Small hospitals, farms and pumping stations keep a standby generator, but often nobody is there to change over when the mains fails. They need a contactor-based automatic transfer switch panel in a wall box. It feeds one load from the mains, calls the generator when the mains is lost or out of limits, transfers once the generator is steady, and goes back by itself. The two sources must never meet, even if a control part fails or someone pushes a contactor by hand. An electrician must see from outside which source is present and which carries the load.

The panel also launches our own range of rail-mounted devices. Whatever switches, protects, senses or terminates its circuits must be our design. Items with a common interchangeable fit may be bought.

We are a switchgear works with sheet-metal, machining, winding, electronics and assembly shops. Regular suppliers cast, forge, mould, extrude, press, sinter, spin, plate and paint.

| Need | Target or limit |
|---|---|
| Sources | 415/240 V, 50 Hz, three phases and neutral; each star point earthed |
| Load | 63 A continuous, 40 °C ambient |
| Fault | 5 kA, behind the site's 63 A fuses in each source |
| Size, door shut | 700 wide, 500 high, 250 mm deep at most |
| Mass | 25 kg at most |
| Protection | IP55 |
| Door | Opens 100° or more; stands 50 N at its free edge against the stop |
| Dips ignored | Adjustable, up to 5 s |
| Generator settling time | Adjustable, 1 to 20 s |
| Generator start | Voltage-free contact that closes to start |
| Cables | 16 mm² copper, from below; three M32 glands, one M20 |
| Device rail | IEC 60715, 35 x 7.5 mm |
| Key | 3 mm double-bit |
| Volume | 500 a year |
| Works cost | Under £700, tooling spread over five years |

---

**What the panel has to survive**

The load is √3 x 415 V x 63 A = 45 kVA. Because each star point is earthed, the neutral has to change over with the phases. The site's fuses clear power faults, so I add no power protection. The thin control wires do need their own, so each source gets a three-pole 6 A breaker.

The other loads are mechanical. A 50 N push at the open door's edge acts 591 mm from the hinge pins. That is 29.5 N m, or about 15 N m on each hinge.

**Choices that fix the layout**

| Choice | Taken | Rejected, and why |
|---|---|---|
| Contactors | Side by side, 113 mm between centres | One above the other: a second row adds 127 mm of contactor and 32 mm of cable bend to a 366 mm plate. That makes 525 mm against a limit of 500 |
| Neutral | Fourth switched pole | Solid neutral: load current could return through the other source's earth |
| Interlock | Break contacts and a rocking pawl | Break contacts alone: they don't stop a carrier pushed in by hand, and the blocks that hold them can be pulled off |
| Box | Folded steel | Moulded plastic: it needs a mould for a 600 mm part, which 500 boxes a year would have to repay out of £700 each |

All cables enter from below, so the terminals stand in a row over the gland plate. Source cables rise to the contactors' lower ends. Four loops join the upper ends pole to pole, and the load cables come back down a riser duct. That duct parts the contactors from the control devices.

The contactor row is 223 mm wide, the riser 40 and the control row 224.5. They fit a 550 mm plate in a 600 mm box. With an auxiliary block on its front, a contactor reaches 171 mm from the back of the box. A depth of 200 mm leaves 27 mm between it and the door.

**Closing and breaking 63 A**

Each pole has a bridge that breaks at both ends. The carrier moves 8 mm: 5.5 mm of gap, then 2.5 mm in which the contact springs compress. The fixed contact is 12 x 2.5 mm copper. At its 3 mm locating hole 22.5 mm² is left, so it carries 2.8 A/mm². Three steel plates at each break split the arc.

The contact springs (0.9 mm wire, 8 coils) give about 15 N each when sealed, or 61 N for four. The return spring adds 16 N. With 1,850 turns on a 440 mm² leg, 240 V drives 240 / (4.44 x 50 x 1850 x 0.00044) = 1.33 T. The mean pull is then about 300 N before the coil's resistance takes its share. Copper shading rings must hold the magnet through each current zero. I estimate 145 N there, still to be tested.

**Keeping the sources apart**

A pawl rocks on a pin between the contactors, with a wing under a lug of each carrier. When one carrier is in, the other can move 0.2 mm, or 0.4 mm with the pivot's play taken up. Pushed in together, both stop after about 4.2 mm. Contacts need 5.5 mm to touch. Each coil is also fed through a break contact on the other contactor, which opens after 2.1 mm of travel.

**Deciding when to transfer**

One voltage monitor watches each source. The mains monitor holds a plug-in relay. When the relay drops, the mains contactor opens and a break contact on it closes the voltage-free start circuit. The relay also frees the timer, which starts once the generator's monitor is satisfied and then closes the generator contactor. Of all the live lines only mains L1 enters the relay, so its socket never sees the two sources' lines against each other.

**A dry box with a stiff door**

The body's front edge folds into a gutter. Its lip stands 4.5 mm from the door's inner face and squeezes a 6.5 mm seal by 31%. A stay would cross the opening, so the door stops inside its hinges at 121°. The price is a short lever: 15 N m at about 9 mm puts 1.6 kN on nose and pin. The leaf is therefore cast in 42CrMo4, and the knuckle has a foot 124 mm long welded along the door's corner.

**Materials and processes at 500 a year**

| Pieces | Material | Process and what it asks |
|---|---|---|
| Body, roof, floor, door | DC01, 1.2 and 1.5 mm | Laser, brake, weld, powder; mitred corners |
| Hinge leaves, knuckles | 42CrMo4; cast steel | Investment casting; bores drilled afterwards |
| Plate, rails | DX51D galvanised | Laser; rails also folded |
| Ducts, lids | PVC | Extruded; one pair of sections in three lengths |
| Contactor and breaker cases, carriers | PA6-GF30 V0 | Injection moulding; draft, few slides |
| Terminals, auxiliary blocks | PA6 V0 | Injection moulding |
| Monitor cases; timer case | PC V0; PA6 V0 | Injection moulding |
| Magnet cores | M400-50A | Stacked; pole faces ground |
| Contacts, bridges | Copper ETP, silvered | Stamped |
| Main contact tips | AgSnO2 | Pressed and sintered; fine-silver back for brazing |
| Screw-clamp cages | DC01, case-hardened | Stamped and folded; the earth terminal's pair is too few for a die |
| Breaker current paths | Copper, brass, steel | Laser, folded |

The cost aim decides where dies are worth having. Fixed contacts (8,000 a year) and splitter plates (27,000) are stamped. Most flat metal needed only 3,000 times a year or less is laser-cut. Breakers and power terminals share one clamp cage. The outer and inner breaker covers share a mould, apart from the core that forms the trip bar's slot.

**Bought parts**

Lock, lamps, relay with socket, blanking plugs, lugs, ferrules, trimmers and screws all have common fits, so I buy them.

**Order of assembly**

1. Weld and coat body and door; add the seal, hinge leaves and gland plate.
2. Build each contactor's core and coil into its base, and its carrier, contacts and arc cover into its housing. Screw the two together, and join both contactors through the interlock.
3. Screw rails, ducts and neutral bars to the plate, then clip on the devices.
4. Wire power, then control; close the ducts.
5. Tilt the plate into the body, because it is taller than the opening. Hang the door, with lock and lamps fitted, and connect its loom.
6. Test insulation, both interlocks and a transfer each way.

**Check against the brief**

| Target | Verdict |
|---|---|
| Sources, earthed star points | Met: four switched poles for each source |
| 63 A at 40 °C | To be tested. Estimated loss 50 W; 50 / (0.64 m² x 5.5) gives 14 K inside |
| 5 kA fault | To be tested behind 63 A fuses |
| Size | Met: 600 x 407 x 213 mm over gland-plate screws and lamps, against 700 x 500 x 250 |
| 25 kg | To be weighed; estimate 20 kg |
| IP55 | To be tested; the four wall bolts need sealing washers, which aren't in the model yet |
| Door angle | Met: 121°, against 100° |
| 50 N on the door | To be tested |
| Dips, settling time | To be tested; dials planned for 0.1 to 10 s and 0.1 to 30 s. Missed for deep dips: the mains contactor's coil lives on the mains, so it drops out and calls the generator at once. A timer of our own, with its own energy store, must delay that call by an adjustable time of up to 5 s; room for it has to be found on the plate |
| Start contact | Met: a separate block keeps it free of voltage. The timer that will delay the call adds a contact to this circuit, and its insulation from the mains is still to be checked |
| Cables, glands | Met for lines and neutrals: twelve 16 mm² terminals; three holes of 32.3 mm and one of 20.3. Missed for earth: three cables bring three earth cores, but the only earth terminal has one free clamp |
| Rail | Met: every foot's recess is 35.3 mm on a 35 mm rail |
| Key | Met by the bought 3 mm double-bit lock |
| Sources and load seen from outside | Missed: no legend on the door tells the mains lamps from the generator's. Once labelled, the four door lamps show it while a source's L1 is live and its breaker on. Each source's lamp is fed straight from its breaker: behind the monitor, the mains lamp would go dark for a mains that is present but out of limits. Missed also for a contactor that sticks closed after its call ends: its load lamp is fed from that call and goes dark, though the contactor still carries the load |
| Sources never together | Shown only for carriers that move square: both stop at 4.2 mm, against 5.5 to touch. Pushed at its far end, a carrier also tilts in its guide; how far its contacts then go must be worked out, with tolerances, before release. Strength to be tested |
| £700 | Not costed: parts, work and tooling over 2,500 panels must be added up before release. Laser-cut sheet, shared clamps and shared moulds serve it |

**Weak spots**

- For power faults the panel relies wholly on the fuses upstream.
- Worn pole faces weaken the magnet's hold through current zero, so it must be tested worn too.
- Both sources must be isolated before service.
- A source that has lost only L1, or whose breaker is off, looks dead from outside, so a dark lamp proves nothing. This stays open: each source needs a fused lamp on every line, unless the buyer, still to be asked, is content with L1.
- Our own devices need many moulds for 500 panels. They pay only if the range also sells on its own.

**Open points**

The model that follows doesn't have these six changes yet, and each holds up its release:

- the delayed generator call
- the transfer after a failed mains contactor: if its coil fails while the mains is healthy, the generator starts, but the relay keeps the timer from running, and the load stays dead until someone comes. In a hospital that can hurt a patient, so the timer must also run when the mains contactor is called but stays open; the circuit has to be worked out so that the mains can still take the load back.
- the load lamps' feed: each contactor's make contact must take it from L1 behind that source's breaker, not from the contactor's call.
- two more earth terminals, joined to the first, on a longer rail
- door labels that name the lamps
- sealing washers for the wall bolts, packed with each panel

design.py (build123d, millimetres) builds the pieces and their assembly, and ends with product, the parts list, where each made piece names the folder of its shop programs. Its other words: bodies: what moves as one, the first standing still; joins: how the copies of a body hold; joints: a tree, each at 0 in the pose drawn; stops: copies that meet at the end of a range; loops: pins that close a linkage; followers: pushed along until they touch; springs: their two ends; order: each copy with the way it comes from, and how far; show: about six seconds of the product at work; stands: false if it is held, hung or bolted down; mounted: what a wall, door or bench holds; yearly: how many are made in a year; spec: the ratings, loads, sizes and flows of such a product; drives: what moves each axis; tools: tool points with their payload; harnesses: wires and cables with their ends, holds and runs, cut to length. Part 1 of 6:

FILE: design.py
import math
from collections import namedtuple
from functools import cache

from build123d import *


# ---------------------------------------------------------------- Enclosure
# Places count from the middle of the back wall; depths count toward the door.
WIDTH, HEIGHT, DEPTH = 600, 400, 200
MID = 206.7  # height of the middle; the gland plate and its screws hang under the floor
BODY_T, BODY_DEPTH = 1.2, 178
FLANGE, RIM, LIP = 21, 16, 5.5
LIP_CORNER = 3
WALL_HOLE, WALL_HOLE_X, WALL_HOLE_Z = 8.5, 280, 180  # the installer's M8 bolts need sealing washers for IP55
SPARE_HOLE, SPARE_X = 5.5, 291
EARTH_STUD_DEPTH, EARTH_STUD_Z = 150, 150
STUD_FLANGE = 0.8  # weld studs
EARTH_SEAT = STUD_FLANGE + 5.7  # nut and washer under the lugs
Washer = namedtuple("Washer", "bore outside t")
LOCK_WASHERS, BONDED_SEAL = {4: Washer(4.3, 8, 0.5), 5: Washer(5.3, 10, 0.6), 6: Washer(6.4, 11, 0.7)}, Washer(4.1, 7.2, 1)
CONTACT_WASHER = Washer(8.2, 16, 1.4)
RING_LUG_T, RING_LUG_L, RING_LUG_BORE = 1, 15, 3.6  # DIN 46234
DOOR_W, DOOR_H, DOOR_DEPTH, DOOR_T = 596, 396, 18, 1.5
DOOR_OPEN, DOOR_STOP = 120, 121
DOOR_STUD, EARTH_TIE, DOOR_TIES = (190, -110), (258, -94), [(235, 142), (170, 142)]
SEAL_W, SEAL_H, SEAL_CORNER = 13, 6.5, 16  # the lip squeezes it by 31%
HINGE_Z, HINGE_DEPTH, HINGE_L, HINGE_T = 130, 189, 52, 1.5
HINGE_PIN, KNUCKLE_BORE, KNUCKLE_L = 4, 4.2, 25
PIN_SHANK, PIN_KNURL, PIN_KNURL_L = 3.9, 4.08, 10
HINGE_X = DOOR_W / 2 - DOOR_T - HINGE_T - KNUCKLE_BORE / 2
HINGE_SCREW_X, HINGE_SCREW_Z, HINGE_THREAD, HINGE_ROOM, HINGE_EYE = 285, 19, 7.5, 19, 6.4  # the door's flange clears the eye by 0.4 and the screws by 0.9
HINGE_ARM, STOP_NEAR, STOP_FAR = 3.6, 8.2, 10.2  # from the pin: the front of the leaf's arms, and where a knuckle's nose bears
KNUCKLE_FOOT_W, KNUCKLE_FOOT_T, KNUCKLE_FOOT_L, KNUCKLE_RUN_OUT, KNUCKLE_TAIL, KNUCKLE_NOTCH = 6.8, 4.5, 124, 15, 5, 4
JIG_HOLE, JIG_HOLE_Y = 3, 5.2
LOCK_X, LOCK_HOLE, LOCK_FLATS, LOCK_SQUARE = -254, 22.5, 20.2, 8
RING_SEAL, RING_SEAL_GAP = Washer(22, 28, 1), 0.8  # under the lock and each lamp
LOCK_REACH = DEPTH - BODY_DEPTH + BODY_T + RING_SEAL_GAP
CAM_L, CAM_W, CAM_T, CAM_RAMP_L, CAM_RAMP = 29.5, 19, 3, 13, 15
LAMP_X, LAMP_Z, LAMP_TIE = (-90, -30, 30, 90), 100, 28
LAMP_D, LAMP_HOLE, LAMP_L = 22, 22.5, 44  # IEC 60947-5-1
GLAND_PLATE, GLAND_WINDOW, GLAND_DEPTH = (530, 95), (490, 55), 48  # the glands lie in the plane of the terminals' mouths
STOP_WASHER, CLINCH_HOLE = Washer(4.3, 9, 1.6), 5.4  # round each screw, the washer stops the gland plate at 36% squeeze
GLAND_T, GASKET_T, GASKET_GAP = 1.5, 2.5, STOP_WASHER.t
GLAND_SCREWS = [(102 * (n - 2.5), y) for n in range(6) for y in (-39.5, 39.5)]
PLUG_THREAD = 10

# ---------------------------------------------------------------- Mounting plate
# On the plate: x to the right, y up, z out of the plate (for devices, out of the rail's face).
PLATE_W, PLATE_H, PLATE_T = 550, 366, 1.5
SPACER_D, SPACER_BORE, SPACER_L = 16, 10, 12
PLATE_FRONT = BODY_T + SPACER_L + PLATE_T
PLATE_NOTCH = [(PLATE_W / 2 - x, PLATE_H / 2 - y) for x, y in ((0, 17), (7, 10), (29, 10), (29, 3), (32, 0))]
STUD_X, STUD_Y = 261, 163
PLATE_HOLES, PLATE_HOLE = [(237, 163), (262, 137)], 8.5
PILOT = 3.3  # for tapping screws ST4.2
RAIL_W, RAIL_H, RAIL_T, RAIL_TROUGH, RAIL_L = 35, 7.5, 1, 27, 225  # IEC 60715 top hat
RAIL_SLOT, RAIL_PITCH = (15, 5.3), 25
RAIL_SCREWS = (-100, 0, 100)
CONTACTOR_Y, CONTROL_Y, TERMINAL_Y = 41, 21, -145
RAILS = [(-162.5, CONTACTOR_Y), (106, CONTROL_Y), (-102, TERMINAL_Y)]
FOOT, FOOT_SLOT, FOOT_HOOK, FOOT_CATCH, FOOT_DEPTH = 17.65, 1.1, 15.5, 16.4, 4.5  # half sizes for IEC 60715
FOOT_LEG, FOOT_LEG_H = 19.2, 10
DUCT_W, DUCT_H, DUCT_T = 40, 60, 1.5
DUCT_SLOT, DUCT_SLOT_CORNER, DUCT_PITCH, DUCT_ROOT, DUCT_NECK, DUCT_HOLE = 5, 2, 10, 6, 53, 4.8
Duct = namedtuple("Duct", "x y length turn first_slot")
TOP_DUCT = Duct(0, 130, 538, 0, -257)
LOW_DUCT = Duct(-19.5, -75, 498, 0, -240.5)
RISER = Duct(-27, 27.5, 165, 90, -70)
# Stretches where the fingers are snapped out for cables: wall (+1 upper), from x, to x
TOP_DUCT_GAPS = [(1, -147, -57), (-1, -247, -237), (-1, -137, -127), (-1, -87, -77), (-1, -47, -7), (-1, 233, 253)]
LOW_DUCT_GAPS = [(1, -260, -170), (1, -150, -60), (1, -50, -10), (-1, -220, -100), (-1, -60, -10)]
LABEL, SMALL_LABEL, BAR_LABEL, EARTH_LABEL, LABEL_T = (51, 25), (21, 25), (9, 9), 14, 0.2
LABELS = [(-183, -77), (-125, -77.5), (-34, -77), (30, 129), (81.5, 129)]
BAR_X, BAR_Y = 263, (50.5, -56.5)
BAR_W, BAR_H, BAR_L, BAR_PITCH, BAR_HOLE, BAR_HOLE_Z = 7, 9, 71, 7, 4, 4
BAR_WAYS = [BAR_PITCH * (n - 4.5) for n in (9, 8, 7, 5, 4, 2, 1, 0)]
BAR_FEET, BAR_FOOT_H, BAR_FOOT_L, BAR_FOOT_W, BAR_FOOT_SCREW = (10.5, -10.5), 18, 20.5, 14.5, -14.5
BAR_FIXING_HOLE, BAR_FOOT_PILOT, BAR_FOOT_T = 3.2, 8.5, 2.5
TIE_MOUNT = (240.5, -132.5)
TIE_SADDLE = 7
WALL_TIES = [(DOOR_TIES[0][1], 75), (EARTH_TIE[1], 145)]  # (y, z) on the side wall

# ---------------------------------------------------------------- Screw clamps and terminals
DRAFT, SHUT_OFF = 0.5, 3  # lean of moulded faces, and of those beside which the mould's halves shut
Spring = namedtuple("Spring", "wire d coils free fitted")
Clamp = namedtuple("Clamp", "w l h t thread screw head head_h")
MAIN_CLAMP = Clamp(16.4, 11, 18.5, 2, 6, 12, 10.5, 3.3)
POWER_CLAMP = Clamp(10, 9, 16, 1.2, 5, 11, 7, 3.5)
EARTH_CLAMP = Clamp(7.2, 7.5, 12, 0.8, 4, 9, 5.6, 2.6)  # opens 5.6 x 6.5 under its bar
CONTROL_CLAMP = Clamp(6.4, 6, 8, 0.8, 3, 6, 5.6, 2.4)
SMALL_CLAMP = Clamp(4, 5, 8, 0.5, 2, 6, 3.6, 1.8)
CLAMP_LAP_GAP = 0.05
TAG_W, TAG_T, FERRULE = 4, 0.8, 1.8
GRIP, PLAY, PIVOT_PLAY = 0.08, 0.2, 0.1  # interference of tags and pegs, room of moulded running fits, and of the breakers' toggle
Terminal = namedtuple("Terminal", "pitch clamp span top cage_z wire bar_t well groove")  # groove for a marker: from y, to y, floor
POWER_TERMINAL = Terminal(12.2, POWER_CLAMP, 10.7, 46, 19.3, 5.5, 3, 6, (21, 23.2, 31.5))  # IEC 60947-7-1, 16 mm2
EARTH_TERMINAL = Terminal(8.2, EARTH_CLAMP, 8.6, 38.5, 15.2, 5.5, 3, 4.8, (14.3, 18.7, 30))  # takes 16 mm2, as the phases do
SIGNAL_TERMINAL = Terminal(5.2, SMALL_CLAMP, 6.5, 38.5, 25, 1.5, 1, 3.2, (11.8, 16.2, 30.3))
TERMINAL_L, TERMINAL_SHIFT, END_COVER_T, JUMPER_DEPTH, MARKER_LIP = 43, 0.3, 1, 6, (1.4, 3.5)
TERMINAL_WALL, COVER_PEG = 1.6, 2
BRACKET_W, BRACKET_L, BRACKET_H, BRACKET_SCREW, BRACKET_MARKER = 7, 45, 35, 8, -6.5
BRACKET_THREAD = 12

# ---------------------------------------------------------------- Contactor
CONTACTOR_W, CONTACTOR_L, CONTACTOR_OVER_RIBS, CASE_WALL = 96, 104, 127, 2.5
POLE_PITCH, POLE_ROOM, POLE_SCREW_Y = 23.5, 19.5, 40.5
POLES = [POLE_PITCH * (n - 1.5) for n in range(4)]
BASE_FLOOR, BASE_H, RIB_PITCH, RIBBED_W = 3, 46, 4.7, 72
FIXING_EAR, FIXING_HOLE = (40, 56), 6.5  # two ears on a diagonal, for use without a rail
RAIL_HOOKS, HOOK_LEAD, HEEL_RIB = (-30, 0, 30), 0.3, 30  # the hooks open and the rib behind them stands close, so that the base tilts off the rail
CATCH_W, CATCH_T, CATCH_RIB = 12, 2.2, 48.5
DECK, DECK_TOP, HOUSING_TOP, COVER_TOP, COVER_L = 75, 77.5, 106, 116, 63
CASE_SCREWS, CASE_SCREW_Z = [(POLES[-1], -38), (POLES[0], 38)], 43
COVER_SCREW_Y, COVER_SCREW_Z = 17, 108.5
STROKE, CONTACT_GAP = 8, 5.5
WIPE = STROKE - CONTACT_GAP
CORE_L, CORE_STACK, CORE_LEG, CORE_WINDOW = 64, 22, 20, 12
CORE_Z, CORE_BACK, POLE_FACE, ARMATURE_LEG, ARMATURE_BACK = 5, 10, 35, 18, 11
ARMATURE_TOP = POLE_FACE + STROKE + ARMATURE_LEG + ARMATURE_BACK
ARMATURE_PIN, ARMATURE_PIN_L, ARMATURE_PIN_Z = 4, 28, ARMATURE_TOP - ARMATURE_BACK / 2
RING_Y, RING_W, RING_T, RING_SLOT, RING_STAKED = 24.8, 1.5, 1.5, 2, 1.25  # the ring, 0.6 milliohm hot, shades three quarters of its pole face
BOBBIN_H, BOBBIN_FLANGE, BOBBIN_GUIDE, BOBBIN_TUBE, COIL = 28, 1.5, 4, (25, 23), (43, 40.6)
COIL_VOLTS, COIL_AMPS, COIL_TURNS, COIL_WIRE = 240, 0.14, 1850, 0.3  # sealed current
BOBBIN_Z = CORE_Z + CORE_BACK
RETURN_SPRING = Spring(1.6, 36, 2, 30, ARMATURE_TOP - ARMATURE_BACK - BOBBIN_Z - BOBBIN_H)
CONTACT_SPRING = Spring(0.9, 8, 8, 18, 14)
COIL_CLAMP_Y, COIL_CLAMP_Z, COIL_TAG_L, COIL_TAG_EARS = 57.5, 31, 16, (6, 3.2, 4.5)  # ears: width, from and to behind the screw
CONTACT_W, CONTACT_T, CONTACT_PEG_Y, TIP_D, TIP_T, TIP_Y = 12, 2.5, 30.5, 10, 1.5, 16.5
TIP_BACK = 0.04  # of fine silver
CONTACT_Z = DECK_TOP + MAIN_CLAMP.t
BRIDGE_Z = CONTACT_Z + CONTACT_T + 2 * TIP_T + CONTACT_GAP
BRIDGE_L, BRIDGE_EARS, BRIDGE_PEG, BRIDGE_PEG_H = 44, 14.5, 5.8, 1
ARC_PLATES, ARC_PLATE_Y, ARC_PLATE_W, ARC_PLATE_T = [84.6 + 3 * n for n in range(3)], (22, 31), 19, 1
ARC_NOTCH, TONGUE_WAIST, SKIRT_Z, SKIRT_T, HOOK_SEAT, HOOK_SEAT_Z = (16.6, 3.5), 13, 98, 1.6, (5.2, 2.6), 110.8
SADDLE_T, SADDLE_L, SADDLE_BACK, SADDLE_WING, SADDLE_SLOPE, SADDLE_EAR = 1.2, 8, 5.6, 3.3, 30, (4, 10)
SHROUD_TAB, SHROUD_TAB_T = (3, 3.6), 1.5
CARRIER_W, CARRIER_T, CARRIER_TOP = 89.5, 9.5, 115.5
FORK_T, FORK_BORE, COUPLING_W, COUPLING_NECK, COUPLING_DEPTH = 3, ARMATURE_PIN, 3, 4.5, 6.5
POWER_FERRULE = 5.5
CABLE_Z, SADDLE_Z = CONTACT_Z + CONTACT_T + POWER_FERRULE / 2, CONTACT_Z + CONTACT_T + POWER_FERRULE
LUG_END, LUG_PITCH = 92, 8.4
FERRULE_END, TAP_PITCH, TAP_ANGLE = 49, 5.3, 55  # where cable and tap leave their sleeve, from a terminal's middle
INTERLOCK_W, INTERLOCK_L, INTERLOCK_TOP, INTERLOCK_PEG_Y, INTERLOCK_GROOVE_Y = 17, 55, 80, 18, -13
PAWL_ARM, PAWL_TIP, PAWL_T, PAWL_PLAY, PAWL_PIN, PAWL_PIN_L, PAWL_PIN_WAY = 12, 3, 5.6, 0.2, 3, 12, 4
TIE_NOTCH, TIE_BARB = (6.2, 3), 0.5
PAWL_SEAT, PAWL_SEAT_R, PAWL_SPRING = 6, 1.5, Spring(0.5, 5, 12, 22, 19)
PAWL_Z = ARMATURE_TOP - PAWL_TIP - (STROKE + PAWL_PLAY) / 2
PAWL_SWING = math.degrees(math.asin((STROKE + PAWL_PLAY) / 2 / PAWL_ARM))
PAWL_SPRING_X = -PAWL_SEAT * math.cos(math.radians(PAWL_SWING))
PAWL_SPRING_Z = PAWL_Z + PAWL_SEAT * math.sin(math.radians(PAWL_SWING)) - PAWL_SEAT_R - PAWL_SPRING.fitted

# Auxiliary blocks: place on the cover, width, poles (x, +1 makes or -1 breaks), flag (x, width, length)
Aux = namedtuple("Aux", "x w poles flag")
TWIN_AUX = Aux(-5.5, 22.5, ((-5.3, 1), (5.3, -1)), (-7.5, 3.4, 8))
SINGLE_AUX = Aux(-35.5, 12, ((0, -1),), (0, 3, 6))
AUX_L, AUX_FACE, AUX_H, AUX_STEP, AUX_SCREW_Y, AUX_CLAMP_Z = 47, 39.5, 33, 11, 14, 13
AUX_WALL, AUX_RIB, AUX_ROOM, AUX_WIPE, AUX_BRIDGE, PLUNGER_T = 1.5, 1.3, 9.5, 1.8, (4, 16, 0.6), 4
AUX_WAIST, AUX_MOUTH, AUX_LATCH_W, AUX_LATCH_Z, FLAG_CHAMFER = 3, (5.8, 6.5), 4, 26.5, 0.6
AUX_SEAM, AUX_DECK = AUX_H - AUX_WALL, AUX_CLAMP_Z - AUX_WALL
AUX_HEADROOM, PRONG_BACK = 0.3, 0.1  # the plunger's play under its cap and behind the carrier's ledges, and the rise of its barbs' backs
AUX_TIP_D, AUX_TIP_T, AUX_TIP_Y, AUX_SPRING = 2.5, 0.5, 6, Spring(0.3, 3.5, 8, 11, 7)
AUX_BLADE_Z = AUX_CLAMP_Z + CONTROL_CLAMP.t
AUX_BRIDGE_Z = {1: AUX_BLADE_Z + TAG_T + 2 * AUX_TIP_T + STROKE - AUX_WIPE, -1: AUX_BLADE_Z - 2 * AUX_TIP_T}  # the face with the tips

# ---------------------------------------------------------------- Control devices
MODULE, NOSE = 18, 45  # DIN 43880
MODULE_TOE = 20
MODULE_WALL, MODULE_FLOOR, BOARD_T, BARB_Z, BARB_W = 1.1, 1.8, 1.6, 9.5, 8
CLAMP_SINK, TRIMMER_SINK, BOARD_SINK = 14, 10, 4.5  # under their face
LED_D = 2
WIRE_HOLE_H, TRIMMER_W, TRIMMER_H = 5.5, 5, 4.5
TAG_ARM, TAG_PIN, TAG_HOLE = 1.8, 1.2, 1.7
SEAT_T, SEAT_LEG, SEAT_INSET, BARRIER_DROP = 1.8, 1.2, 1.6, 2.4  # the clamps' seats; round a barrier it is 6.8 from clamp to clamp
SEAT_GATE_Z, GATE_SINK = 17, 0.3  # a notch keeps the gate's vestige off the case
HUMP, HUMP_H, BOARD_Z = (-FOOT_LEG - 3.6, 1.6 - FOOT_CATCH), FOOT_LEG_H + 2, 3  # the base's arch over its sprung leg
# steps: (half length, height) from the ends to the nose; terminals: (x, y, step); dials: (x, y, diameter); reach: from a terminal to the nearest tag's pin; pitch: from pin to pin
Module = namedtuple("Module", "w steps clamp terminals empty_ways dials lamps board_x reach pitch")
MONITOR = Module(MODULE, ((44, 38), (30.5, 53.5), (21.5, 65)), CONTROL_CLAMP, ((-4, 35, 0), (4, 35, 0), (-4, 25.5, 1)), ((4, 25.5, 1),),
                 ((1.5, 13.5, 4.6), (-1.3, 4.5, 4.6), (-1.3, -4.5, 4.6), (-1.3, -13.5, 4.6)), ((-5, 18),), -4, 8, 9)
TIMER = Module(22.5, ((42.5, 62), (31, 78)), SMALL_CLAMP, tuple((5 * (n - 1.5), 38, 0) for n in range(4)), (),
               ((0, 0, 6),), tuple((3.8 * (n - 1.5), -17.5) for n in range(4)), -6.3, 12, 6)
SOCKET_W, SOCKET_STEPS, SOCKET_COLUMNS = 30, ((36, 17), (26, 25), (16, 28)), (-10.5, -3.5, 3.5, 10.5)
SOCKET_SCREWS = ([(x, 30.5, 0) for x in SOCKET_COLUMNS] + [(x, 21, 1) for x in SOCKET_COLUMNS]
                 + [(x, -30.5, 0) for x in SOCKET_COLUMNS] + [(x, -21, 1) for x in SOCKET_COLUMNS[::3]])
RELAY, RELAY_YOKE_Z, RELAY_SPRING_Y = (21.5, 27.5, 35), 28, 9.5
RELAY_BLADES = [(4.4 * (n - 1.5), y) for y in (8.4, 4.3, -2) for n in range(4)] + [(-6.6, -8.35), (6.6, -8.35)]  # 14-blade relay

# ---------------------------------------------------------------- Control breakers, C6
# Places in a pole are (y, z); angles count from +y toward +z.
BREAKER_L, BREAKER_SHOULDER, BREAKER_H, BREAKER_SCREW_Y, BREAKER_WIRE_Z = 84, 50, 67, 35.3, 26
BREAKER_POLES, BREAKER_WELL, BREAKER_AMPS = (-MODULE, 0, MODULE), 7, 6
HANDLE_Z, HANDLE_ARM, HANDLE_THROW, HANDLE_W, HANDLE_T, HANDLE_DRUM, TIE_BAR = 62, 15.5, 40, 7.6, 3.4, 7.7, 6
TIE_BAR_L, TIE_RIVET, TIE_RIVET_Z = 51, 1.5, 14
CLIP_W, CLIP_T = 12, 2
CLIP_LUG, CLIP_LUG_W, CLIP_NOSE_W, CLIP_HEEL, CLIP_TRAVEL = (-22.7, -21.2), 3.8, MODULE - 0.6, FOOT + 0.5, 2.2
LOCKOUT_NOTCHES, FACE_GROOVE_Y = [(2, (0, BREAKER_H)), (4, (-14.5, BREAKER_H - 2))], -2.5  # length and place, in the flanks
POLE_WALL, POLE_RIB, POLE_PIN, POLE_PIN_L, HUB_D, HUB_END, SPRING_PEG = 1.5, 1.3, 2, 16, 4.4, 5.9, 2
RIVETS, RIVET_D, RIVET_SINK = [(38.7, -1.2), (-38.7, 2.3), (19, 61.3), (-19, 61.3)], 2, 1.5
POLE_FLOOR, POLE_LAP = 2.1, 2.5  # the halves overlap in the floor: 7 of creepage from the arc runner to the rail
CRANK_R, CRANK_ANGLE, LINK_L, LINK_WIRE, LINK_BEND, LINK_X = 5.8, 236, 9.3, 1.5, 2, (-3.5, 6.3)
LEVER_AT, LEVER_R, LEVER_X, LEVER_STOP_D = (-10, 46), 9, (1.1, 3.4), 2
SEAT_ANGLE, SEAT_L, ESCAPE_ANGLE, ESCAPE_L, RESET_ANGLE, RESET_L = 282, 0.6, 252, 4.4, 90, 2.4  # walls of the link's slot
RESET_THROW = 6  # degrees that the handle can go past OFF, to lift the link over its prop
ARM_T, ARM_L, ARM_NOSE, ARM_SEAT = 2, 20, 2.5, (-8.5, 2)
ARM_WIPE, DEAD_CENTRE = 7, 2  # degrees that the lever turns on after the contacts meet, and further as the link passes dead centre
TRIP_X, TRIP_ANGLE, TRIP_PLAY, LATCH_LAP = (-4.6, -2.8), 11, 0.15, 2.5
TRIP_BAR_R, TRIP_BAR_ANGLE, TRIP_BAR_X, TRIP_BAR_L, TRIP_FORK = 6.5, 20, -3.4, 16.5, 30
ANVIL, STRIKER_GAP, HOOK_Z, HOOK_GAP = 6, 1.2, 36, 0.35
SOLENOID_AT, SOLENOID_L, SOLENOID_D, SOLENOID_TUBE, YOKE_HOLE = (-0.5, 38), 18, 14.2, 8.3, 8.5
SLUG_D, POLE_PIECE_L, POLE_PIECE_HEAD, PLUNGER_L, PLUNGER_STROKE = 5.9, 7, (10, 0.8), 12, 2.5
STRIKER_D, STRIKER_TAIL, STRIKER_COLLAR, SPRING_WELL = 2.4, 5, 0.8, 3.8
TRIP_TURNS, TRIP_WIRE, TRIP_COIL_L = 14, 1.4, 11.2  # 6.3 times the rated current overcomes the plunger's spring (curve C: 5 to 10)
YOKE_CORNER = 6  # leaves 7.5 from yoke to yoke through the trip bar's slot
YOKE_W, YOKE_T, YOKE_Z, STRIP_W, STRIP_T, RUNNER_T, RUNNER_Z = 14.8, 1, (29, 44), 6, 1.2, 1, 5
BIMETAL_W, BIMETAL_T, BIMETAL_Y, BIMETAL_Z, BIMETAL_ROOT = 4, 0.6, -22.5, (6, 38), 10.8
CALIBRATION_Z, CALIBRATION_NUT_Y, KEY_HOLE = 8.5, -29.3, 3.2
BREAKER_TIP_D, BREAKER_TIP_T, TONGUE_KNEE, TERMINAL_BEND_Z, LEAD_Z = 4, 0.8, 27.5, 18.5, 34
SPLITTER_Y, SPLITTER_T, SPLITTERS = (4, 19), 0.8, [7.5 + 2.3 * n for n in range(9)]
# The springs of a pole as they sit with its handle on (+1) or off (-1); free: the angle that a torsion spring is wound through
ARM_SPRING = {on: Spring(0.5, 4, 6, 9, fitted) for on, fitted in ((1, 6), (-1, 6.75))}
Torsion = namedtuple("Torsion", "wire r free x")
OPENING_SPRING, HANDLE_SPRING, TRIP_SPRING = Torsion(0.6, 2.8, 1440, 6.9), Torsion(0.4, 2.7, 2050, -4.4), Torsion(0.3, 2.6, 1510, -5.1)
TONGUE_Z = BREAKER_WIRE_Z + (FERRULE + STRIP_T) / 2
FIXED_TIP_AT = (LEVER_AT[0] + ARM_NOSE + BREAKER_TIP_T, LEVER_AT[1] - ARM_L)
PLUNGER_END, SPRING_WELL_DEPTH = POLE_PIECE_L + PLUNGER_STROKE + PLUNGER_L, AUX_SPRING.fitted + STRIKER_COLLAR - PLUNGER_STROKE


def row(start, items):
    """Middles of parts that stand side by side on a rail, by kind."""
    places = {}
    for kind, width in items:
        places.setdefault(kind, []).append(start + width / 2)
        start += width
    return places


END, LID = ("bracket", BRACKET_W), ("cover", END_COVER_T)
FOUR = [("power", POWER_TERMINAL.pitch)] * 4 + [LID, END]
CONTACTOR_ROW = row(-275, [END, ("contactor", CONTACTOR_W), ("interlock", INTERLOCK_W), ("contactor", CONTACTOR_W), END])
CONTROL_ROW = row(-6.5, [END, *[("breaker", 3 * MODULE)] * 2, END, *[("monitor", MODULE)] * 2, END, ("timer", TIMER.w), ("relay", SOCKET_W), END])
TERMINAL_ROW = row(-214.5, [END, *FOUR, *FOUR, END, *[("signal", SIGNAL_TERMINAL.pitch)] * 2, LID, END, END, *FOUR, ("earth", EARTH_TERMINAL.pitch), END])
# IEC 62444 threads, each under the middle of the terminals that it serves
GLANDS = {32: [round(sum(TERMINAL_ROW["power"][n:n + 4]) / 4) for n in (0, 4, 8)], 20: [round(sum(TERMINAL_ROW["signal"]) / 2)]}

SIDES = (1, -1)
CUT = Mode.SUBTRACT


# ================================================================ Features that many pieces share
def rect(w, l, at=(0, 0), r=0):
    with BuildSketch() as sketch:
        with Locations(at):
            RectangleRounded(w, l, r) if r else Rectangle(w, l)
    return sketch.sketch


def span(u0, u1, v0, v1):
    return rect(abs(u1 - u0), abs(v1 - v0), ((u0 + u1) / 2, (v0 + v1) / 2))


def disc(d, at=(0, 0)):
    with BuildSketch() as sketch:
        with Locations(at):
            Circle(d / 2)
    return sketch.sketch


def hexagon(flats):
    with BuildSketch() as sketch:
        RegularPolygon(flats / 2, 6, major_radius=False)
    return sketch.sketch


def outline(points):
    points = list(points)
    if sum(a[0] * b[1] - b[0] * a[1] for a, b in zip(points, points[1:] + points[:1])) < 0:
        points.reverse()
    with BuildSketch() as sketch:
        Polygon(*points, align=None)
    return sketch.sketch


def mirrored(half):
    """A line of points, carried on by its mirror image in the upright axis."""
    return list(half) + [(-u, v) for u, v in reversed(half)]


def polar(r, angle, about=(0, 0)):
    return Vector(about) + Vector(r, 0).rotate(Axis.Z, angle)


def bearing(vector):
    return math.degrees(math.atan2(vector.Y, vector.X))


def spoke(start, end, w):
    """A bar with round ends."""
    start, end = Vector(start), Vector(end)
    with BuildSketch() as sketch:
        SlotCenterPoint((start + end) / 2, end, w)
    return sketch.sketch


def sector(inner, outer, start, end):
    with BuildSketch() as sketch:
        Circle(outer)
        Circle(inner, mode=CUT)
        add(outline([(0, 0), *(tuple(polar(2 * outer, angle))[:2] for angle in (start, end))]), mode=Mode.INTERSECT)
    return sketch.sketch


def merged(sketches, less=(), r=0):
    """Several sketches as one, with every corner that has room for it rounded to r."""
    with BuildSketch() as sketch:
        add(list(sketches))
        if less:
            add(list(less), mode=CUT)
        if r:
            ends = [(edge @ u, edge % u * (1 - 2 * u), edge.length) for edge in sketch.edges() if not edge.is_closed for u in (0, 1)]
            meets = [(v, *[(way, length) for at, way, length in ends if (at - v.center()).length < 1e-4][:2]) for v in sketch.vertices()]
            kinks = [(m[0], m[1][0].get_angle(m[2][0]), min(m[1][1], m[2][1])) for m in meets if len(m) == 3]
            fillet([v for v, angle, room in kinks if angle < 170 and 2.2 * r < room * math.tan(math.radians(angle / 2))], r)
    return sketch.sketch


def folded(points, t, r=None):
    """Section of a sheet t thick, bent at the corners of its middle line, inside radius r."""
    r, points = r or t, [Vector(*p) for p in points]
    ways = [(b - a).normalized() for a, b in zip(points, points[1:])]
    normals = [Vector(-w.Y, w.X) * (t / 2) for w in ways]
    shifts = [normals[0], *((a + b) / (1 + a.dot(b) / a.dot(a)) for a, b in zip(normals, normals[1:])), normals[-1]]
    left, right = ([p + s * side for p, s in zip(points, shifts)] for side in SIDES)
    with BuildSketch() as sketch:
        add(outline((p.X, p.Y) for p in right + left[::-1]))
        for n in range(1, len(points) - 1):
            corners = (left[n], right[n]) if ways[n - 1].cross(ways[n]).Z > 0 else (right[n], left[n])
            for corner, radius in zip(corners, (r, r + t)):
                fillet(sketch.vertices().sort_by_distance(corner)[0], radius)
    return sketch.sketch


def pad(sketches, start, end, plane=Plane.XY, draft=0, mode=Mode.ADD, blend=0):
    """Extrudes one sketch or several between two levels over a plane; draft narrows them toward the end, whose edges are rounded to `blend`."""
    solids = []
    for sketch in sketches if isinstance(sketches, list) else [sketches]:
        for face in sketch.faces():
            solid = Solid.extrude(face, (0, 0, abs(end - start)))
            if draft:
                solid = solid.draft(solid.faces() - solid.faces().filter_by(Plane.XY), Plane.XY, draft)
            if blend:
                solid = solid.fillet(blend, solid.edges().group_by(Axis.Z)[-1])
            solids.append(plane.offset(start).location * (solid if end > start else solid.mirror(Plane.XY)))
    add(solids, mode=mode)


def cut(sketches, start, end, plane=Plane.XY, draft=0, blend=0):
    pad(sketches, start, end, plane, draft, CUT, blend)


def pad_both_ways(sketches, reach, plane, draft=DRAFT, mode=Mode.ADD):
    """Extrudes from a parting plane to both sides."""
    for side in SIDES:
        pad(sketches, 0, side * reach, plane, draft, mode)


def turned(profile, mode=Mode.ADD):
    """Revolves (radius, z) points about z."""
    revolve(Plane.XZ * outline(profile), Axis.Z, mode=mode)


def corners(x, y):
    return [(a * x, b * y) for b in SIDES for a in (-1, 1)]


def tube(outside, bore, length):
    with BuildPart() as part:
        pad(disc(outside), 0, length)
        cut(disc(bore), 0, length)
    return part.part


def coil_spring(spring):
    return tube(spring.d, spring.d - 2 * spring.wire, spring.fitted)  # the room that its coils fill


def bent_wire(points, d, r):
    """Round wire along the given corners, bent to a radius r."""
    with BuildPart() as wire:
        with BuildLine() as path:
            FilletPolyline(*points, radius=r)
        sweep(Plane(points[0], z_dir=Vector(points[1]) - Vector(points[0])) * disc(d), path.wire())
    return wire.part


def peg(d, places, start, end, plane=Plane.XY):
    """Round pegs whose last 0.8 is a lead-in."""
    shoulder = end - math.copysign(0.8, end - start)
    pad([disc(d, at) for at in places], start, shoulder, plane)
    pad([disc(d, at) for at in places], shoulder, end, plane, 25)


def slab(sketch, thickness):
    with BuildPart() as part:
        pad(sketch, 0, thickness)
    return part.part


# ================================================================ Enclosure
def rim_line(half):
    """Middle line of a wall's front edge: flange, throat and lip, as (outward, y)."""
    t = BODY_T / 2
    throat = half - FLANGE + t
    return [(half - t, t - BODY_DEPTH), (throat, t - BODY_DEPTH), (throat, t - BODY_DEPTH - RIM), (half - FLANGE + LIP, t - BODY_DEPTH - RIM)]


def round_lip():
    """Rounds the corners of the lip that the seal meets."""
    less = 2 * (FLANGE - LIP)
    with BuildSketch() as waste:
        Rectangle(WIDTH, HEIGHT)
        RectangleRounded(WIDTH - less, HEIGHT - less, LIP_CORNER, mode=CUT)
    cut(waste.sketch, BODY_DEPTH + RIM / 2, DEPTH, Plane.XZ)


@cache
def make_shell():
    """Back and both sides, folded from one sheet."""
    x, z, bend = WIDTH / 2, HEIGHT / 2, 2 * BODY_T
    inset = FLANGE - bend
    with BuildPart() as shell:
        pad(folded(mirrored([*rim_line(x)[::-1], (x - BODY_T / 2, -BODY_T / 2)]), BODY_T), -z, z)
        mitre = mirrored([(x - inset, z - inset), (x - bend, z - bend), (x - bend, z)])
        cut([outline((u, side * v) for u, v in mitre) for side in SIDES], BODY_DEPTH - bend, DEPTH, Plane.XZ)
        round_lip()
        cut([disc(WALL_HOLE, at) for at in corners(WALL_HOLE_X, WALL_HOLE_Z)], 0, BODY_T, Plane.XZ)
        holes = [disc(SPARE_HOLE, (-SPARE_X, side * HINGE_Z)) for side in SIDES]
        holes += [disc(4.5, (HINGE_SCREW_X, a * HINGE_Z + b * HINGE_SCREW_Z)) for a in SIDES for b in SIDES]
        cut(holes, BODY_DEPTH - BODY_T, BODY_DEPTH, Plane.XZ)
    return shell.part


def end_wall(side):
    """Roof (+1) or floor (-1), welded between the sides."""
    x, z, bend = WIDTH / 2, HEIGHT / 2, 2 * BODY_T
    inset = FLANGE - bend
    line = [(y, side * out) for out, y in [(z - BODY_T / 2, -BODY_T), *rim_line(z)]]
    with BuildPart() as wall:
        pad(folded(line, BODY_T), BODY_T - x, x - BODY_T, Plane.YZ)
        fillet(wall.edges().filter_by(Axis.Z).group_by(Axis.Y)[-1], BODY_T)
        mitre = [(x, z), (x - bend, z), (x - bend, z - bend), (x - inset, z - inset), (x - FLANGE, z - inset), (x - FLANGE, z - FLANGE), (x, z - FLANGE)]
        cut([outline((end * u, side * v) for u, v in mitre) for end in SIDES], BODY_DEPTH - bend, DEPTH, Plane.XZ)
        round_lip()
    return wall.part


@cache
def make_roof():
    return end_wall(1)


@cache
def make_floor():
    with BuildPart() as floor:
        add(end_wall(-1))
        cut([rect(*GLAND_WINDOW, (0, -GLAND_DEPTH), 5)] + [disc(CLINCH_HOLE, (x, y - GLAND_DEPTH)) for x, y in GLAND_SCREWS], -HEIGHT / 2, BODY_T - HEIGHT / 2)
    return floor.part


@cache
def make_gland_plate():
    with BuildPart() as plate:
        pad(rect(*GLAND_PLATE, r=6), 0, GLAND_T)
        cut([disc(4.8, at) for at in GLAND_SCREWS], 0, GLAND_T)
        cut([disc(d + 0.3, (x, 0)) for d, places in GLANDS.items() for x in places], 0, GLAND_T)
    return plate.part


@cache
def make_gland_gasket():
    with BuildPart() as gasket:
        pad(rect(*GLAND_PLATE, r=6), 0, GASKET_T)
        cut([rect(*GLAND_WINDOW, r=5)] + [disc(STOP_WASHER.outside + 0.5, at) for at in GLAND_SCREWS], 0, GASKET_T)
    return gasket.part


def lock_section(d, flats):
    with BuildSketch() as sketch:
        Circle(d / 2)
        Rectangle(flats, flats, mode=Mode.INTERSECT)
    return sketch.sketch


@cache
def make_door():
    """A folded pan: its face on z = 0, the flanges toward -z."""
    t, bend = DOOR_T / 2, 2 * DOOR_T
    with BuildPart() as door:
        for plane, across, along in ((Plane.XZ, DOOR_W, DOOR_H), (Plane.YZ, DOOR_H, DOOR_W)):
            section = folded(mirrored([(across / 2 - t, -DOOR_DEPTH), (across / 2 - t, -t)]), DOOR_T)
            pad(section, bend - along / 2, along / 2 - bend, plane)
        # The flanges run on into the corners, which are welded shut
        pad([rect(DOOR_T, DOOR_H, (side * (DOOR_W / 2 - t), 0)) for side in SIDES], -bend - 0.5, -DOOR_DEPTH)
        pad([rect(DOOR_W - bend - 0.4, DOOR_T, (0, side * (DOOR_H / 2 - t))) for side in SIDES], -bend - 0.5, -DOOR_DEPTH)
        cut([disc(LAMP_HOLE, (x, LAMP_Z)) for x in LAMP_X], 0, -DOOR_T)
        cut(Pos(LOCK_X, 0) * lock_section(LOCK_HOLE, LOCK_FLATS), 0, -DOOR_T)
        # Two notches place the knuckles
        cut([rect(bend, KNUCKLE_L + PLAY, (DOOR_W / 2 - t, side * HINGE_Z)) for side in SIDES], KNUCKLE_NOTCH - DOOR_DEPTH, -DOOR_DEPTH)
    return door.part


@cache
def make_door_seal():
    w, h = WIDTH - 2 * FLANGE + LIP, HEIGHT - 2 * FLANGE + LIP
    with BuildPart() as seal:
        pad(rect(w + SEAL_W, h + SEAL_W, r=SEAL_CORNER), 0, SEAL_H)
        cut(rect(w - SEAL_W, h - SEAL_W, r=SEAL_CORNER - SEAL_W), 0, SEAL_H)
        fillet(seal.edges().group_by(Axis.Z)[-1], 5)
    return seal.part


# 50 N on the open door's free edge put 15 N m on each hinge: 1.6 kN on nose and pin, 340 MPa in the leaf's arms, and 100 MPa in the knuckle's foot and seams.
# Up to 60 N, door and lip spring back at the seal to within 0.1
def flange_edge():
    """Inner corner of the door's flange at the stop, seen from the pin."""
    return Vector(KNUCKLE_BORE / 2 + HINGE_T, HINGE_DEPTH - DEPTH + DOOR_DEPTH).rotate(Axis.Z, DOOR_STOP)


def hinge_casting():
    """Two blocks on a spine fill the gutter. The door's flange swings round behind the pin, until the knuckle's nose meets the ledge between them."""
    seat, web, eye = HINGE_DEPTH - BODY_DEPTH, WIDTH / 2 - FLANGE + BODY_T + PLAY - HINGE_X, HINGE_EYE / 2
    edge, ledge = flange_edge().X - PLAY, flange_edge().Y - PLAY
    arm = outline([(0, -eye), tuple(polar(eye, DOOR_STOP))[:2], (edge + 1, ledge), (edge, ledge), (edge - 2, ledge + 3), (web + 2, -HINGE_ARM), (-eye, -HINGE_ARM)])
    back = merged([merged([span(web, eye, -HINGE_ARM, seat)], r=1.5)], [disc(HINGE_ROOM), span(1.5, eye, 0, seat)])
    swing = merged([disc(2 * STOP_FAR + 3 * PLAY)], [span(web, -STOP_NEAR, -seat, ledge)])
    with BuildPart() as casting:
        pad(merged([back, arm, disc(2 * eye)]), -HINGE_L / 2, HINGE_L / 2)
        cut(merged([swing, span(-eye - 1.5, eye, 0, seat)]), -KNUCKLE_L / 2, KNUCKLE_L / 2 + 2 * PLAY)
    return casting.part


@cache
def make_hinge_leaf():
    seat, screws = HINGE_DEPTH - BODY_DEPTH, [(HINGE_SCREW_X - HINGE_X, side * HINGE_SCREW_Z) for side in SIDES]
    with BuildPart() as leaf:
        add(hinge_casting())
        cut(disc(HINGE_PIN), -HINGE_L / 2, HINGE_L / 2)
        cut([disc(4, at) for at in screws], -seat, HINGE_THREAD - seat, Plane.XZ)
    return leaf.part


def knuckle_casting():
    """Its tail lies in a notch of the door's flange and ends in the nose that stops the door. The long foot spreads the stop's moment along the door's corner."""
    flange, face = KNUCKLE_BORE / 2 + HINGE_T, HINGE_DEPTH - DEPTH + DOOR_T
    toe, sill = flange - KNUCKLE_FOOT_W, HINGE_DEPTH - DEPTH + DOOR_DEPTH - KNUCKLE_NOTCH
    top, end = face + KNUCKLE_FOOT_T, KNUCKLE_FOOT_L / 2
    run_out = [(top, end - KNUCKLE_RUN_OUT), (top, end), (top - KNUCKLE_FOOT_T / 2, end)]
    bend = outline([(flange - DOOR_T, face), (flange, face), (flange, face + DOOR_T)])
    ledge = merged([span(-HINGE_ROOM, 0, -HINGE_ROOM, flange_edge().Y - PLAY)], [disc(2 * STOP_NEAR - 3 * PLAY)])
    with BuildSketch() as tail:
        add([span(flange - KNUCKLE_TAIL / 2, flange, 0, sill), span(flange - KNUCKLE_TAIL / 2, flange + KNUCKLE_TAIL / 2, sill, STOP_FAR)])
        Circle(STOP_FAR, mode=Mode.INTERSECT)
        add(Rot(0, 0, -DOOR_STOP) * ledge, mode=CUT)
    with BuildPart() as casting:
        pad(merged([disc(2 * flange), span(toe, flange, face, 0), tail.sketch], [bend]), -KNUCKLE_L / 2, KNUCKLE_L / 2)
        pad(merged([span(toe, flange, face, top)], [bend]), -KNUCKLE_FOOT_L / 2, KNUCKLE_FOOT_L / 2)
        cut([outline((y, side * z) for y, z in run_out) for side in SIDES], toe, flange, Plane.YZ)
    return casting.part


@cache
def make_hinge_knuckle():
    """The welding jig holds it by the hole in its tail."""
    with BuildPart() as knuckle:
        add(knuckle_casting())
        cut(disc(KNUCKLE_BORE), -KNUCKLE_L / 2, KNUCKLE_L / 2)
        cut(disc(JIG_HOLE, (JIG_HOLE_Y, 0)), 0, STOP_FAR, Plane.YZ)
    return knuckle.part


def hinge_pin_profile(knurl):
    r = PIN_SHANK / 2
    return [(0, -3), (2.2, -3), (3, -2.2), (3, 0), (knurl / 2, 0), (knurl / 2, PIN_KNURL_L), (r, PIN_KNURL_L + 0.5), (r, HINGE_L + 3), (1, HINGE_L + 7), (0, HINGE_L + 7)]


@cache
def make_hinge_pin():
    """The straight knurl under its head bites into the first eye of the leaf."""
    with BuildPart() as pin:
        turned(hinge_pin_profile(PIN_KNURL))
    return pin.part


@cache
def make_hole_plug():
    r = SPARE_HOLE / 2
    with BuildPart() as plug:
        turned([(0, 1), (3.5, 1), (4.5, 0.4), (4.5, 0), (r, 0), (r, -BODY_T), (r + 0.4, -BODY_T), (r - 0.5, -4), (0, -4)])
        cut(disc(3.4), -4, 0)
    return plug.part


@cache
def make_lock_body():
    with BuildPart() as body:
        turned([(0, 0), (14, 0), (14, 2), (12, 5), (0, 5)])
        pad(lock_section(22, LOCK_FLATS - 0.2), 0, 0.2 - LOCK_REACH)
        cut(disc(12.1), -LOCK_REACH, 5)
        cut(disc(16.2), -6, 5)
    return body.part


@cache
def make_lock_insert():
    """Takes a 3 mm double-bit key."""
    with BuildPart() as insert:
        turned([(0, -LOCK_REACH), (6, -LOCK_REACH), (6, -6), (8, -6), (8, 4.5), (0, 4.5)])
        pad(rect(LOCK_SQUARE, LOCK_SQUARE), -LOCK_REACH, 0.2 - LOCK_REACH - CAM_T)
        cut([disc(9), rect(14, 2.6)], -3, 4.5)
        pad(disc(3), -3, 4)
        cut(disc(6), -LOCK_REACH - CAM_T, 8 - LOCK_REACH)
    return insert.part


@cache
def make_lock_cam():
    """Its bent tip rides up behind the body's flange and draws the door onto the seal."""
    knee = (-CAM_L, CAM_T / 2)
    with BuildPart() as cam:
        pad(folded([(0, CAM_T / 2), knee, polar(CAM_RAMP_L, 180 - CAM_RAMP, knee)], CAM_T, 2 * CAM_T), -CAM_W / 2, CAM_W / 2, Plane.YZ)
        fillet(cam.faces().sort_by(Axis.Y)[0].edges().sort_by(SortBy.LENGTH)[:2], 6)
        pad(disc(CAM_W), 0, CAM_T)
        cut(rect(LOCK_SQUARE + PLAY, LOCK_SQUARE + PLAY), 0, CAM_T)
    return cam.part


@cache
def make_lamp():
    with BuildPart() as lamp:
        turned([(0, -LAMP_L), (10, -LAMP_L), (10, -18), (LAMP_D / 2, -18), (LAMP_D / 2, 0), (14.5, 0), (14.5, 4), (14, 4), (13.5, 12), (0, 12)])
        fillet(lamp.edges().filter_by(GeomType.CIRCLE).sort_by(Axis.Z)[-1], 3)
        cut([rect(5, 6, (side * 4, 6 - LAMP_L)) for side in SIDES], -4, -11, Plane.XZ)
    return lamp.part


@cache
def make_blanking_plug(d):
    with BuildPart() as plug:
        turned([(0, -3.5), (d / 2 + 2.5, -3.5), (d / 2 + 3.5, -2.5), (d / 2 + 3.5, 0), (d / 2, 0), (d / 2, PLUG_THREAD), (d / 2 - 2.5, PLUG_THREAD), (d / 2 - 2.5, 0), (0, 0)])
        cut(rect(0.6 * d, 2), -3.5, -2)
    return plug.part


# ================================================================ Plate, rails, ducts, neutral bars
def duct_screws(duct):
    reach = duct.length / 2 - 25
    return (-reach, 0, reach) if duct.length > 200 else (-reach, reach)


RAIL_FIXINGS = [(x + step, y) for x, y in RAILS for step in RAIL_SCREWS]
DUCT_FIXINGS = [(d.x, d.y + step) if d.turn else (d.x + step, d.y) for d in (TOP_DUCT, LOW_DUCT, RISER) for step in duct_screws(d)]
FOOT_FIXINGS = [(BAR_X + BAR_FOOT_SCREW, y + step) for y in BAR_Y for step in BAR_FEET]


@cache
def make_mounting_plate():
    with BuildPart() as plate:
        pad(outline(mirrored([(x, -y) for x, y in reversed(PLATE_NOTCH)] + PLATE_NOTCH)), 0, -PLATE_T)
        cut([disc(10, at) for at in corners(STUD_X, STUD_Y)], 0, -PLATE_T)
        cut([disc(PLATE_HOLE, at) for hole in PLATE_HOLES for at in corners(*hole)], 0, -PLATE_T)
        cut([disc(PILOT, at) for at in RAIL_FIXINGS + DUCT_FIXINGS + FOOT_FIXINGS], 0, -PLATE_T)
    return plate.part


@cache
def make_plate_spacer():
    return tube(SPACER_D, SPACER_BORE, SPACER_L)


@cache
def make_rail():
    t = RAIL_T / 2
    with BuildPart() as rail:
        line = mirrored([(RAIL_W / 2, -t), (RAIL_TROUGH / 2 - t, -t), (RAIL_TROUGH / 2 - t, t - RAIL_H)])
        pad(folded(line, RAIL_T, 0.8), -RAIL_L / 2, RAIL_L / 2, Plane.YZ)
        with BuildSketch(Plane.XY.offset(-RAIL_H)):
            with GridLocations(RAIL_PITCH, 0, RAIL_L // RAIL_PITCH, 1):
                SlotOverall(*RAIL_SLOT)
        extrude(amount=RAIL_T, mode=CUT)
    return rail.part


def duct_slots(duct):
    return [duct.first_slot + n * DUCT_PITCH for n in range(int((duct.length / 2 - DUCT_SLOT - duct.first_slot) // DUCT_PITCH) + 1)]


def duct_section():
    """The fingers step in at the top and end in a bead for the lid."""
    w, t, top = DUCT_W / 2, DUCT_T, DUCT_H - DUCT_T
    return mirrored([(w, 0), (w, DUCT_NECK - 2.5), (w - 2, DUCT_NECK - 0.5), (w - 2, top - 3), (w - 1.4, top - 3), (w - 1.4, top - 2), (w - 2.2, top),
                     (w - 2 - t, top), (w - 2 - t, DUCT_NECK - 1.1), (w - t, DUCT_NECK - 3.1), (w - t, t)])


def duct_trough(duct, gaps=()):
    with BuildPart() as trough:
        pad(outline(duct_section()), -duct.length / 2, duct.length / 2, Plane.YZ)
        openings = [(side, x, x) for side in SIDES for x in duct_slots(duct)] + [(side, start - duct.x, end - duct.x) for side, start, end in gaps]
        for wall in SIDES:
            with BuildSketch() as slots:
                add([span(start - DUCT_SLOT / 2, end + DUCT_SLOT / 2, DUCT_ROOT, DUCT_H) for side, start, end in openings if side == wall])
                fillet(slots.vertices().group_by(Axis.Y)[0], DUCT_SLOT_CORNER)
            cut(slots.sketch, 0, -wall * DUCT_W, Plane.XZ)
        cut([disc(DUCT_HOLE, (x, 0)) for x in duct_screws(duct)], 0, DUCT_T)
    return trough.part


def duct_lid(duct):
    w, top = DUCT_W / 2, DUCT_H - DUCT_T
    leg = [(w, DUCT_H), (w, DUCT_NECK), (w - 1.1, DUCT_NECK), (w - 2.03, top - 4), (w - 2.03, top - 3), (w - 1.3, top - 3), (w - 1.3, top)]
    with BuildPart() as lid:
        pad(outline(mirrored(leg)), -duct.length / 2, duct.length / 2, Plane.YZ)
        fillet(lid.edges().filter_by(Axis.X).group_by(Axis.Z)[-1], 1)
    return lid.part


@cache
def make_top_duct():
    return duct_trough(TOP_DUCT, TOP_DUCT_GAPS)


@cache
def make_lower_duct():
    return duct_trough(LOW_DUCT, LOW_DUCT_GAPS)


@cache
def make_riser_duct():
    return duct_trough(RISER)


@cache
def make_top_duct_lid():
    return duct_lid(TOP_DUCT)


@cache
def make_lower_duct_lid():
    return duct_lid(LOW_DUCT)


@cache
def make_riser_duct_lid():
    return duct_lid(RISER)

@cache
def make_neutral_bar():
    with BuildPart() as bar:
        pad(rect(BAR_W, BAR_L), 0, BAR_H)
        cut([disc(BAR_HOLE, (y, BAR_HOLE_Z)) for y in BAR_WAYS], -BAR_W / 2, BAR_W / 2, Plane.YZ)
        cut([disc(3, (0, y)) for y in BAR_WAYS], BAR_HOLE_Z, BAR_H)
        cut([disc(BAR_FIXING_HOLE, (0, y)) for y in BAR_FEET], 0, BAR_H)
    return bar.part


@cache
def make_bar_foot():
    ceiling = BAR_FOOT_H - 2
    with BuildPart() as foot:
        pad(rect(BAR_FOOT_L + 10, BAR_FOOT_W, (-5, 0), 1), 0, BAR_FOOT_T, draft=1)
        pad(rect(BAR_FOOT_L, BAR_FOOT_W, r=1), 0, BAR_FOOT_H, draft=1, blend=0.5)
        pad([rect(1.3, BAR_FOOT_W - 2, (side * (BAR_W / 2 + 0.75), 0), 0.5) for side in SIDES], BAR_FOOT_H, BAR_FOOT_H + 1.5, draft=2)
        cut(rect(BAR_FOOT_L - 4, BAR_FOOT_W - 4, r=1.5), 0, ceiling, draft=1, blend=1)
        pad([disc(5.6), rect(1.2, BAR_FOOT_W - 3)], ceiling, BAR_FOOT_H - BAR_FOOT_PILOT - 1.5, draft=1)
        cut(disc(2.3), BAR_FOOT_H, BAR_FOOT_H - BAR_FOOT_PILOT)
        cut(disc(4.6, (BAR_FOOT_SCREW, 0)), 0, BAR_FOOT_T)
        cut([disc(1.4, (side * 8.5, 3)) for side in SIDES], BAR_FOOT_H, BAR_FOOT_H - 1)
    return foot.part


@cache
def make_tie_mount():
    with BuildPart() as mount:
        pad(rect(20, 20, r=1.5), 0, 1.5)
        pad(rect(9, 9, r=1), 1.5, TIE_SADDLE)
        for plane in (Plane.XZ, Plane.YZ):
            cut(span(-2.5, 2.5, 1.5, TIE_SADDLE - 1.5), -5, 5, plane)
    return mount.part


# ================================================================ Standard parts
PAN_HEADS = {2.9: (5.5, 2.4), 3: (5.6, 2.4), 3.5: (6.6, 2.9), 4: (8, 3.1), 4.2: (8, 3.5), 6: (12, 4.6)}


@cache
def make_pan_screw(d, length, pointed=False, head=None):
    """ISO 7045, or with a point ISO 7049."""
    head_d, head_h = head or PAN_HEADS[d]
    tip, taper = (0.1 * d, 0.8 * d) if pointed else (0.38 * d, 0.12 * d)
    with BuildPart() as screw:
        turned([(0, -length), (tip, -length), (d / 2, taper - length), (d / 2, 0), (head_d / 2, 0), (head_d / 2, head_h / 2), (0.31 * head_d, head_h), (0, head_h)])
        cut([rect(0.55 * head_d, 0.13 * head_d), rect(0.13 * head_d, 0.55 * head_d)], 0.4 * head_h, head_h)
    return screw.part


@cache
def make_button_screw(clamp):
    """ISO 7380."""
    r, h = clamp.thread / 2, clamp.head_h
    with BuildPart() as screw:
        turned([(0, -clamp.screw), (0.8 * r, -clamp.screw), (r, 0.2 * r - clamp.screw), (r, 0), (clamp.head / 2, 0), (clamp.head / 2, h), (0, h)])
        fillet(screw.edges().filter_by(GeomType.CIRCLE).sort_by(Axis.Z)[-1], 0.85 * h)
        cut(hexagon(4 * r / 3), 0.35 * h, h)
    return screw.part


@cache
def make_slotted_screw(clamp):
    r = clamp.thread / 2
    with BuildPart() as screw:
        turned([(0, -clamp.screw), (0.8 * r, -clamp.screw), (r, 0.2 * r - clamp.screw), (r, 0), (clamp.head / 2, 0), (clamp.head / 2, clamp.head_h), (0, clamp.head_h)])
        cut(rect(clamp.head, 0.4 * r), 0.6 * clamp.head_h, clamp.head_h)
    return screw.part


@cache
def make_set_screw(d, length):
    with BuildPart() as screw:
        turned([(0, -length), (0.38 * d, -length), (d / 2, 0.12 * d - length), (d / 2, 0), (0, 0)])
        cut(hexagon(d / 2), 0, -0.6 * d)
    return screw.part


@cache
def make_nut(d, flats, height):
    with BuildPart() as nut:
        pad(hexagon(flats), 0, height)
        r, edge = flats / 2, 0.12 * height
        turned([(d / 2, 0), (r, 0), (1.16 * r, edge), (1.16 * r, height - edge), (r, height), (d / 2, height)], Mode.INTERSECT)
    return nut.part


@cache
def make_clinch_nut():
    """M4; its shank is pressed into the sheet."""
    with BuildPart() as nut:
        turned([(2, -0.9), (CLINCH_HOLE / 2, -0.9), (CLINCH_HOLE / 2, 0), (3.95, 0), (3.95, 2), (2, 2)])
    return nut.part


@cache
def make_washer(bore, outside, thickness):
    return tube(outside, bore, thickness)


@cache
def make_lock_washer(d):
    """DIN 6798 A, pressed flat."""
    bore, outside, t = LOCK_WASHERS[d]
    with BuildPart() as washer:
        add(tube(outside, bore, t))
        with BuildSketch():
            with PolarLocations(outside / 2 - 0.4, 12):
                Rectangle(1.8, 0.5)
        extrude(amount=t, mode=CUT)
    return washer.part
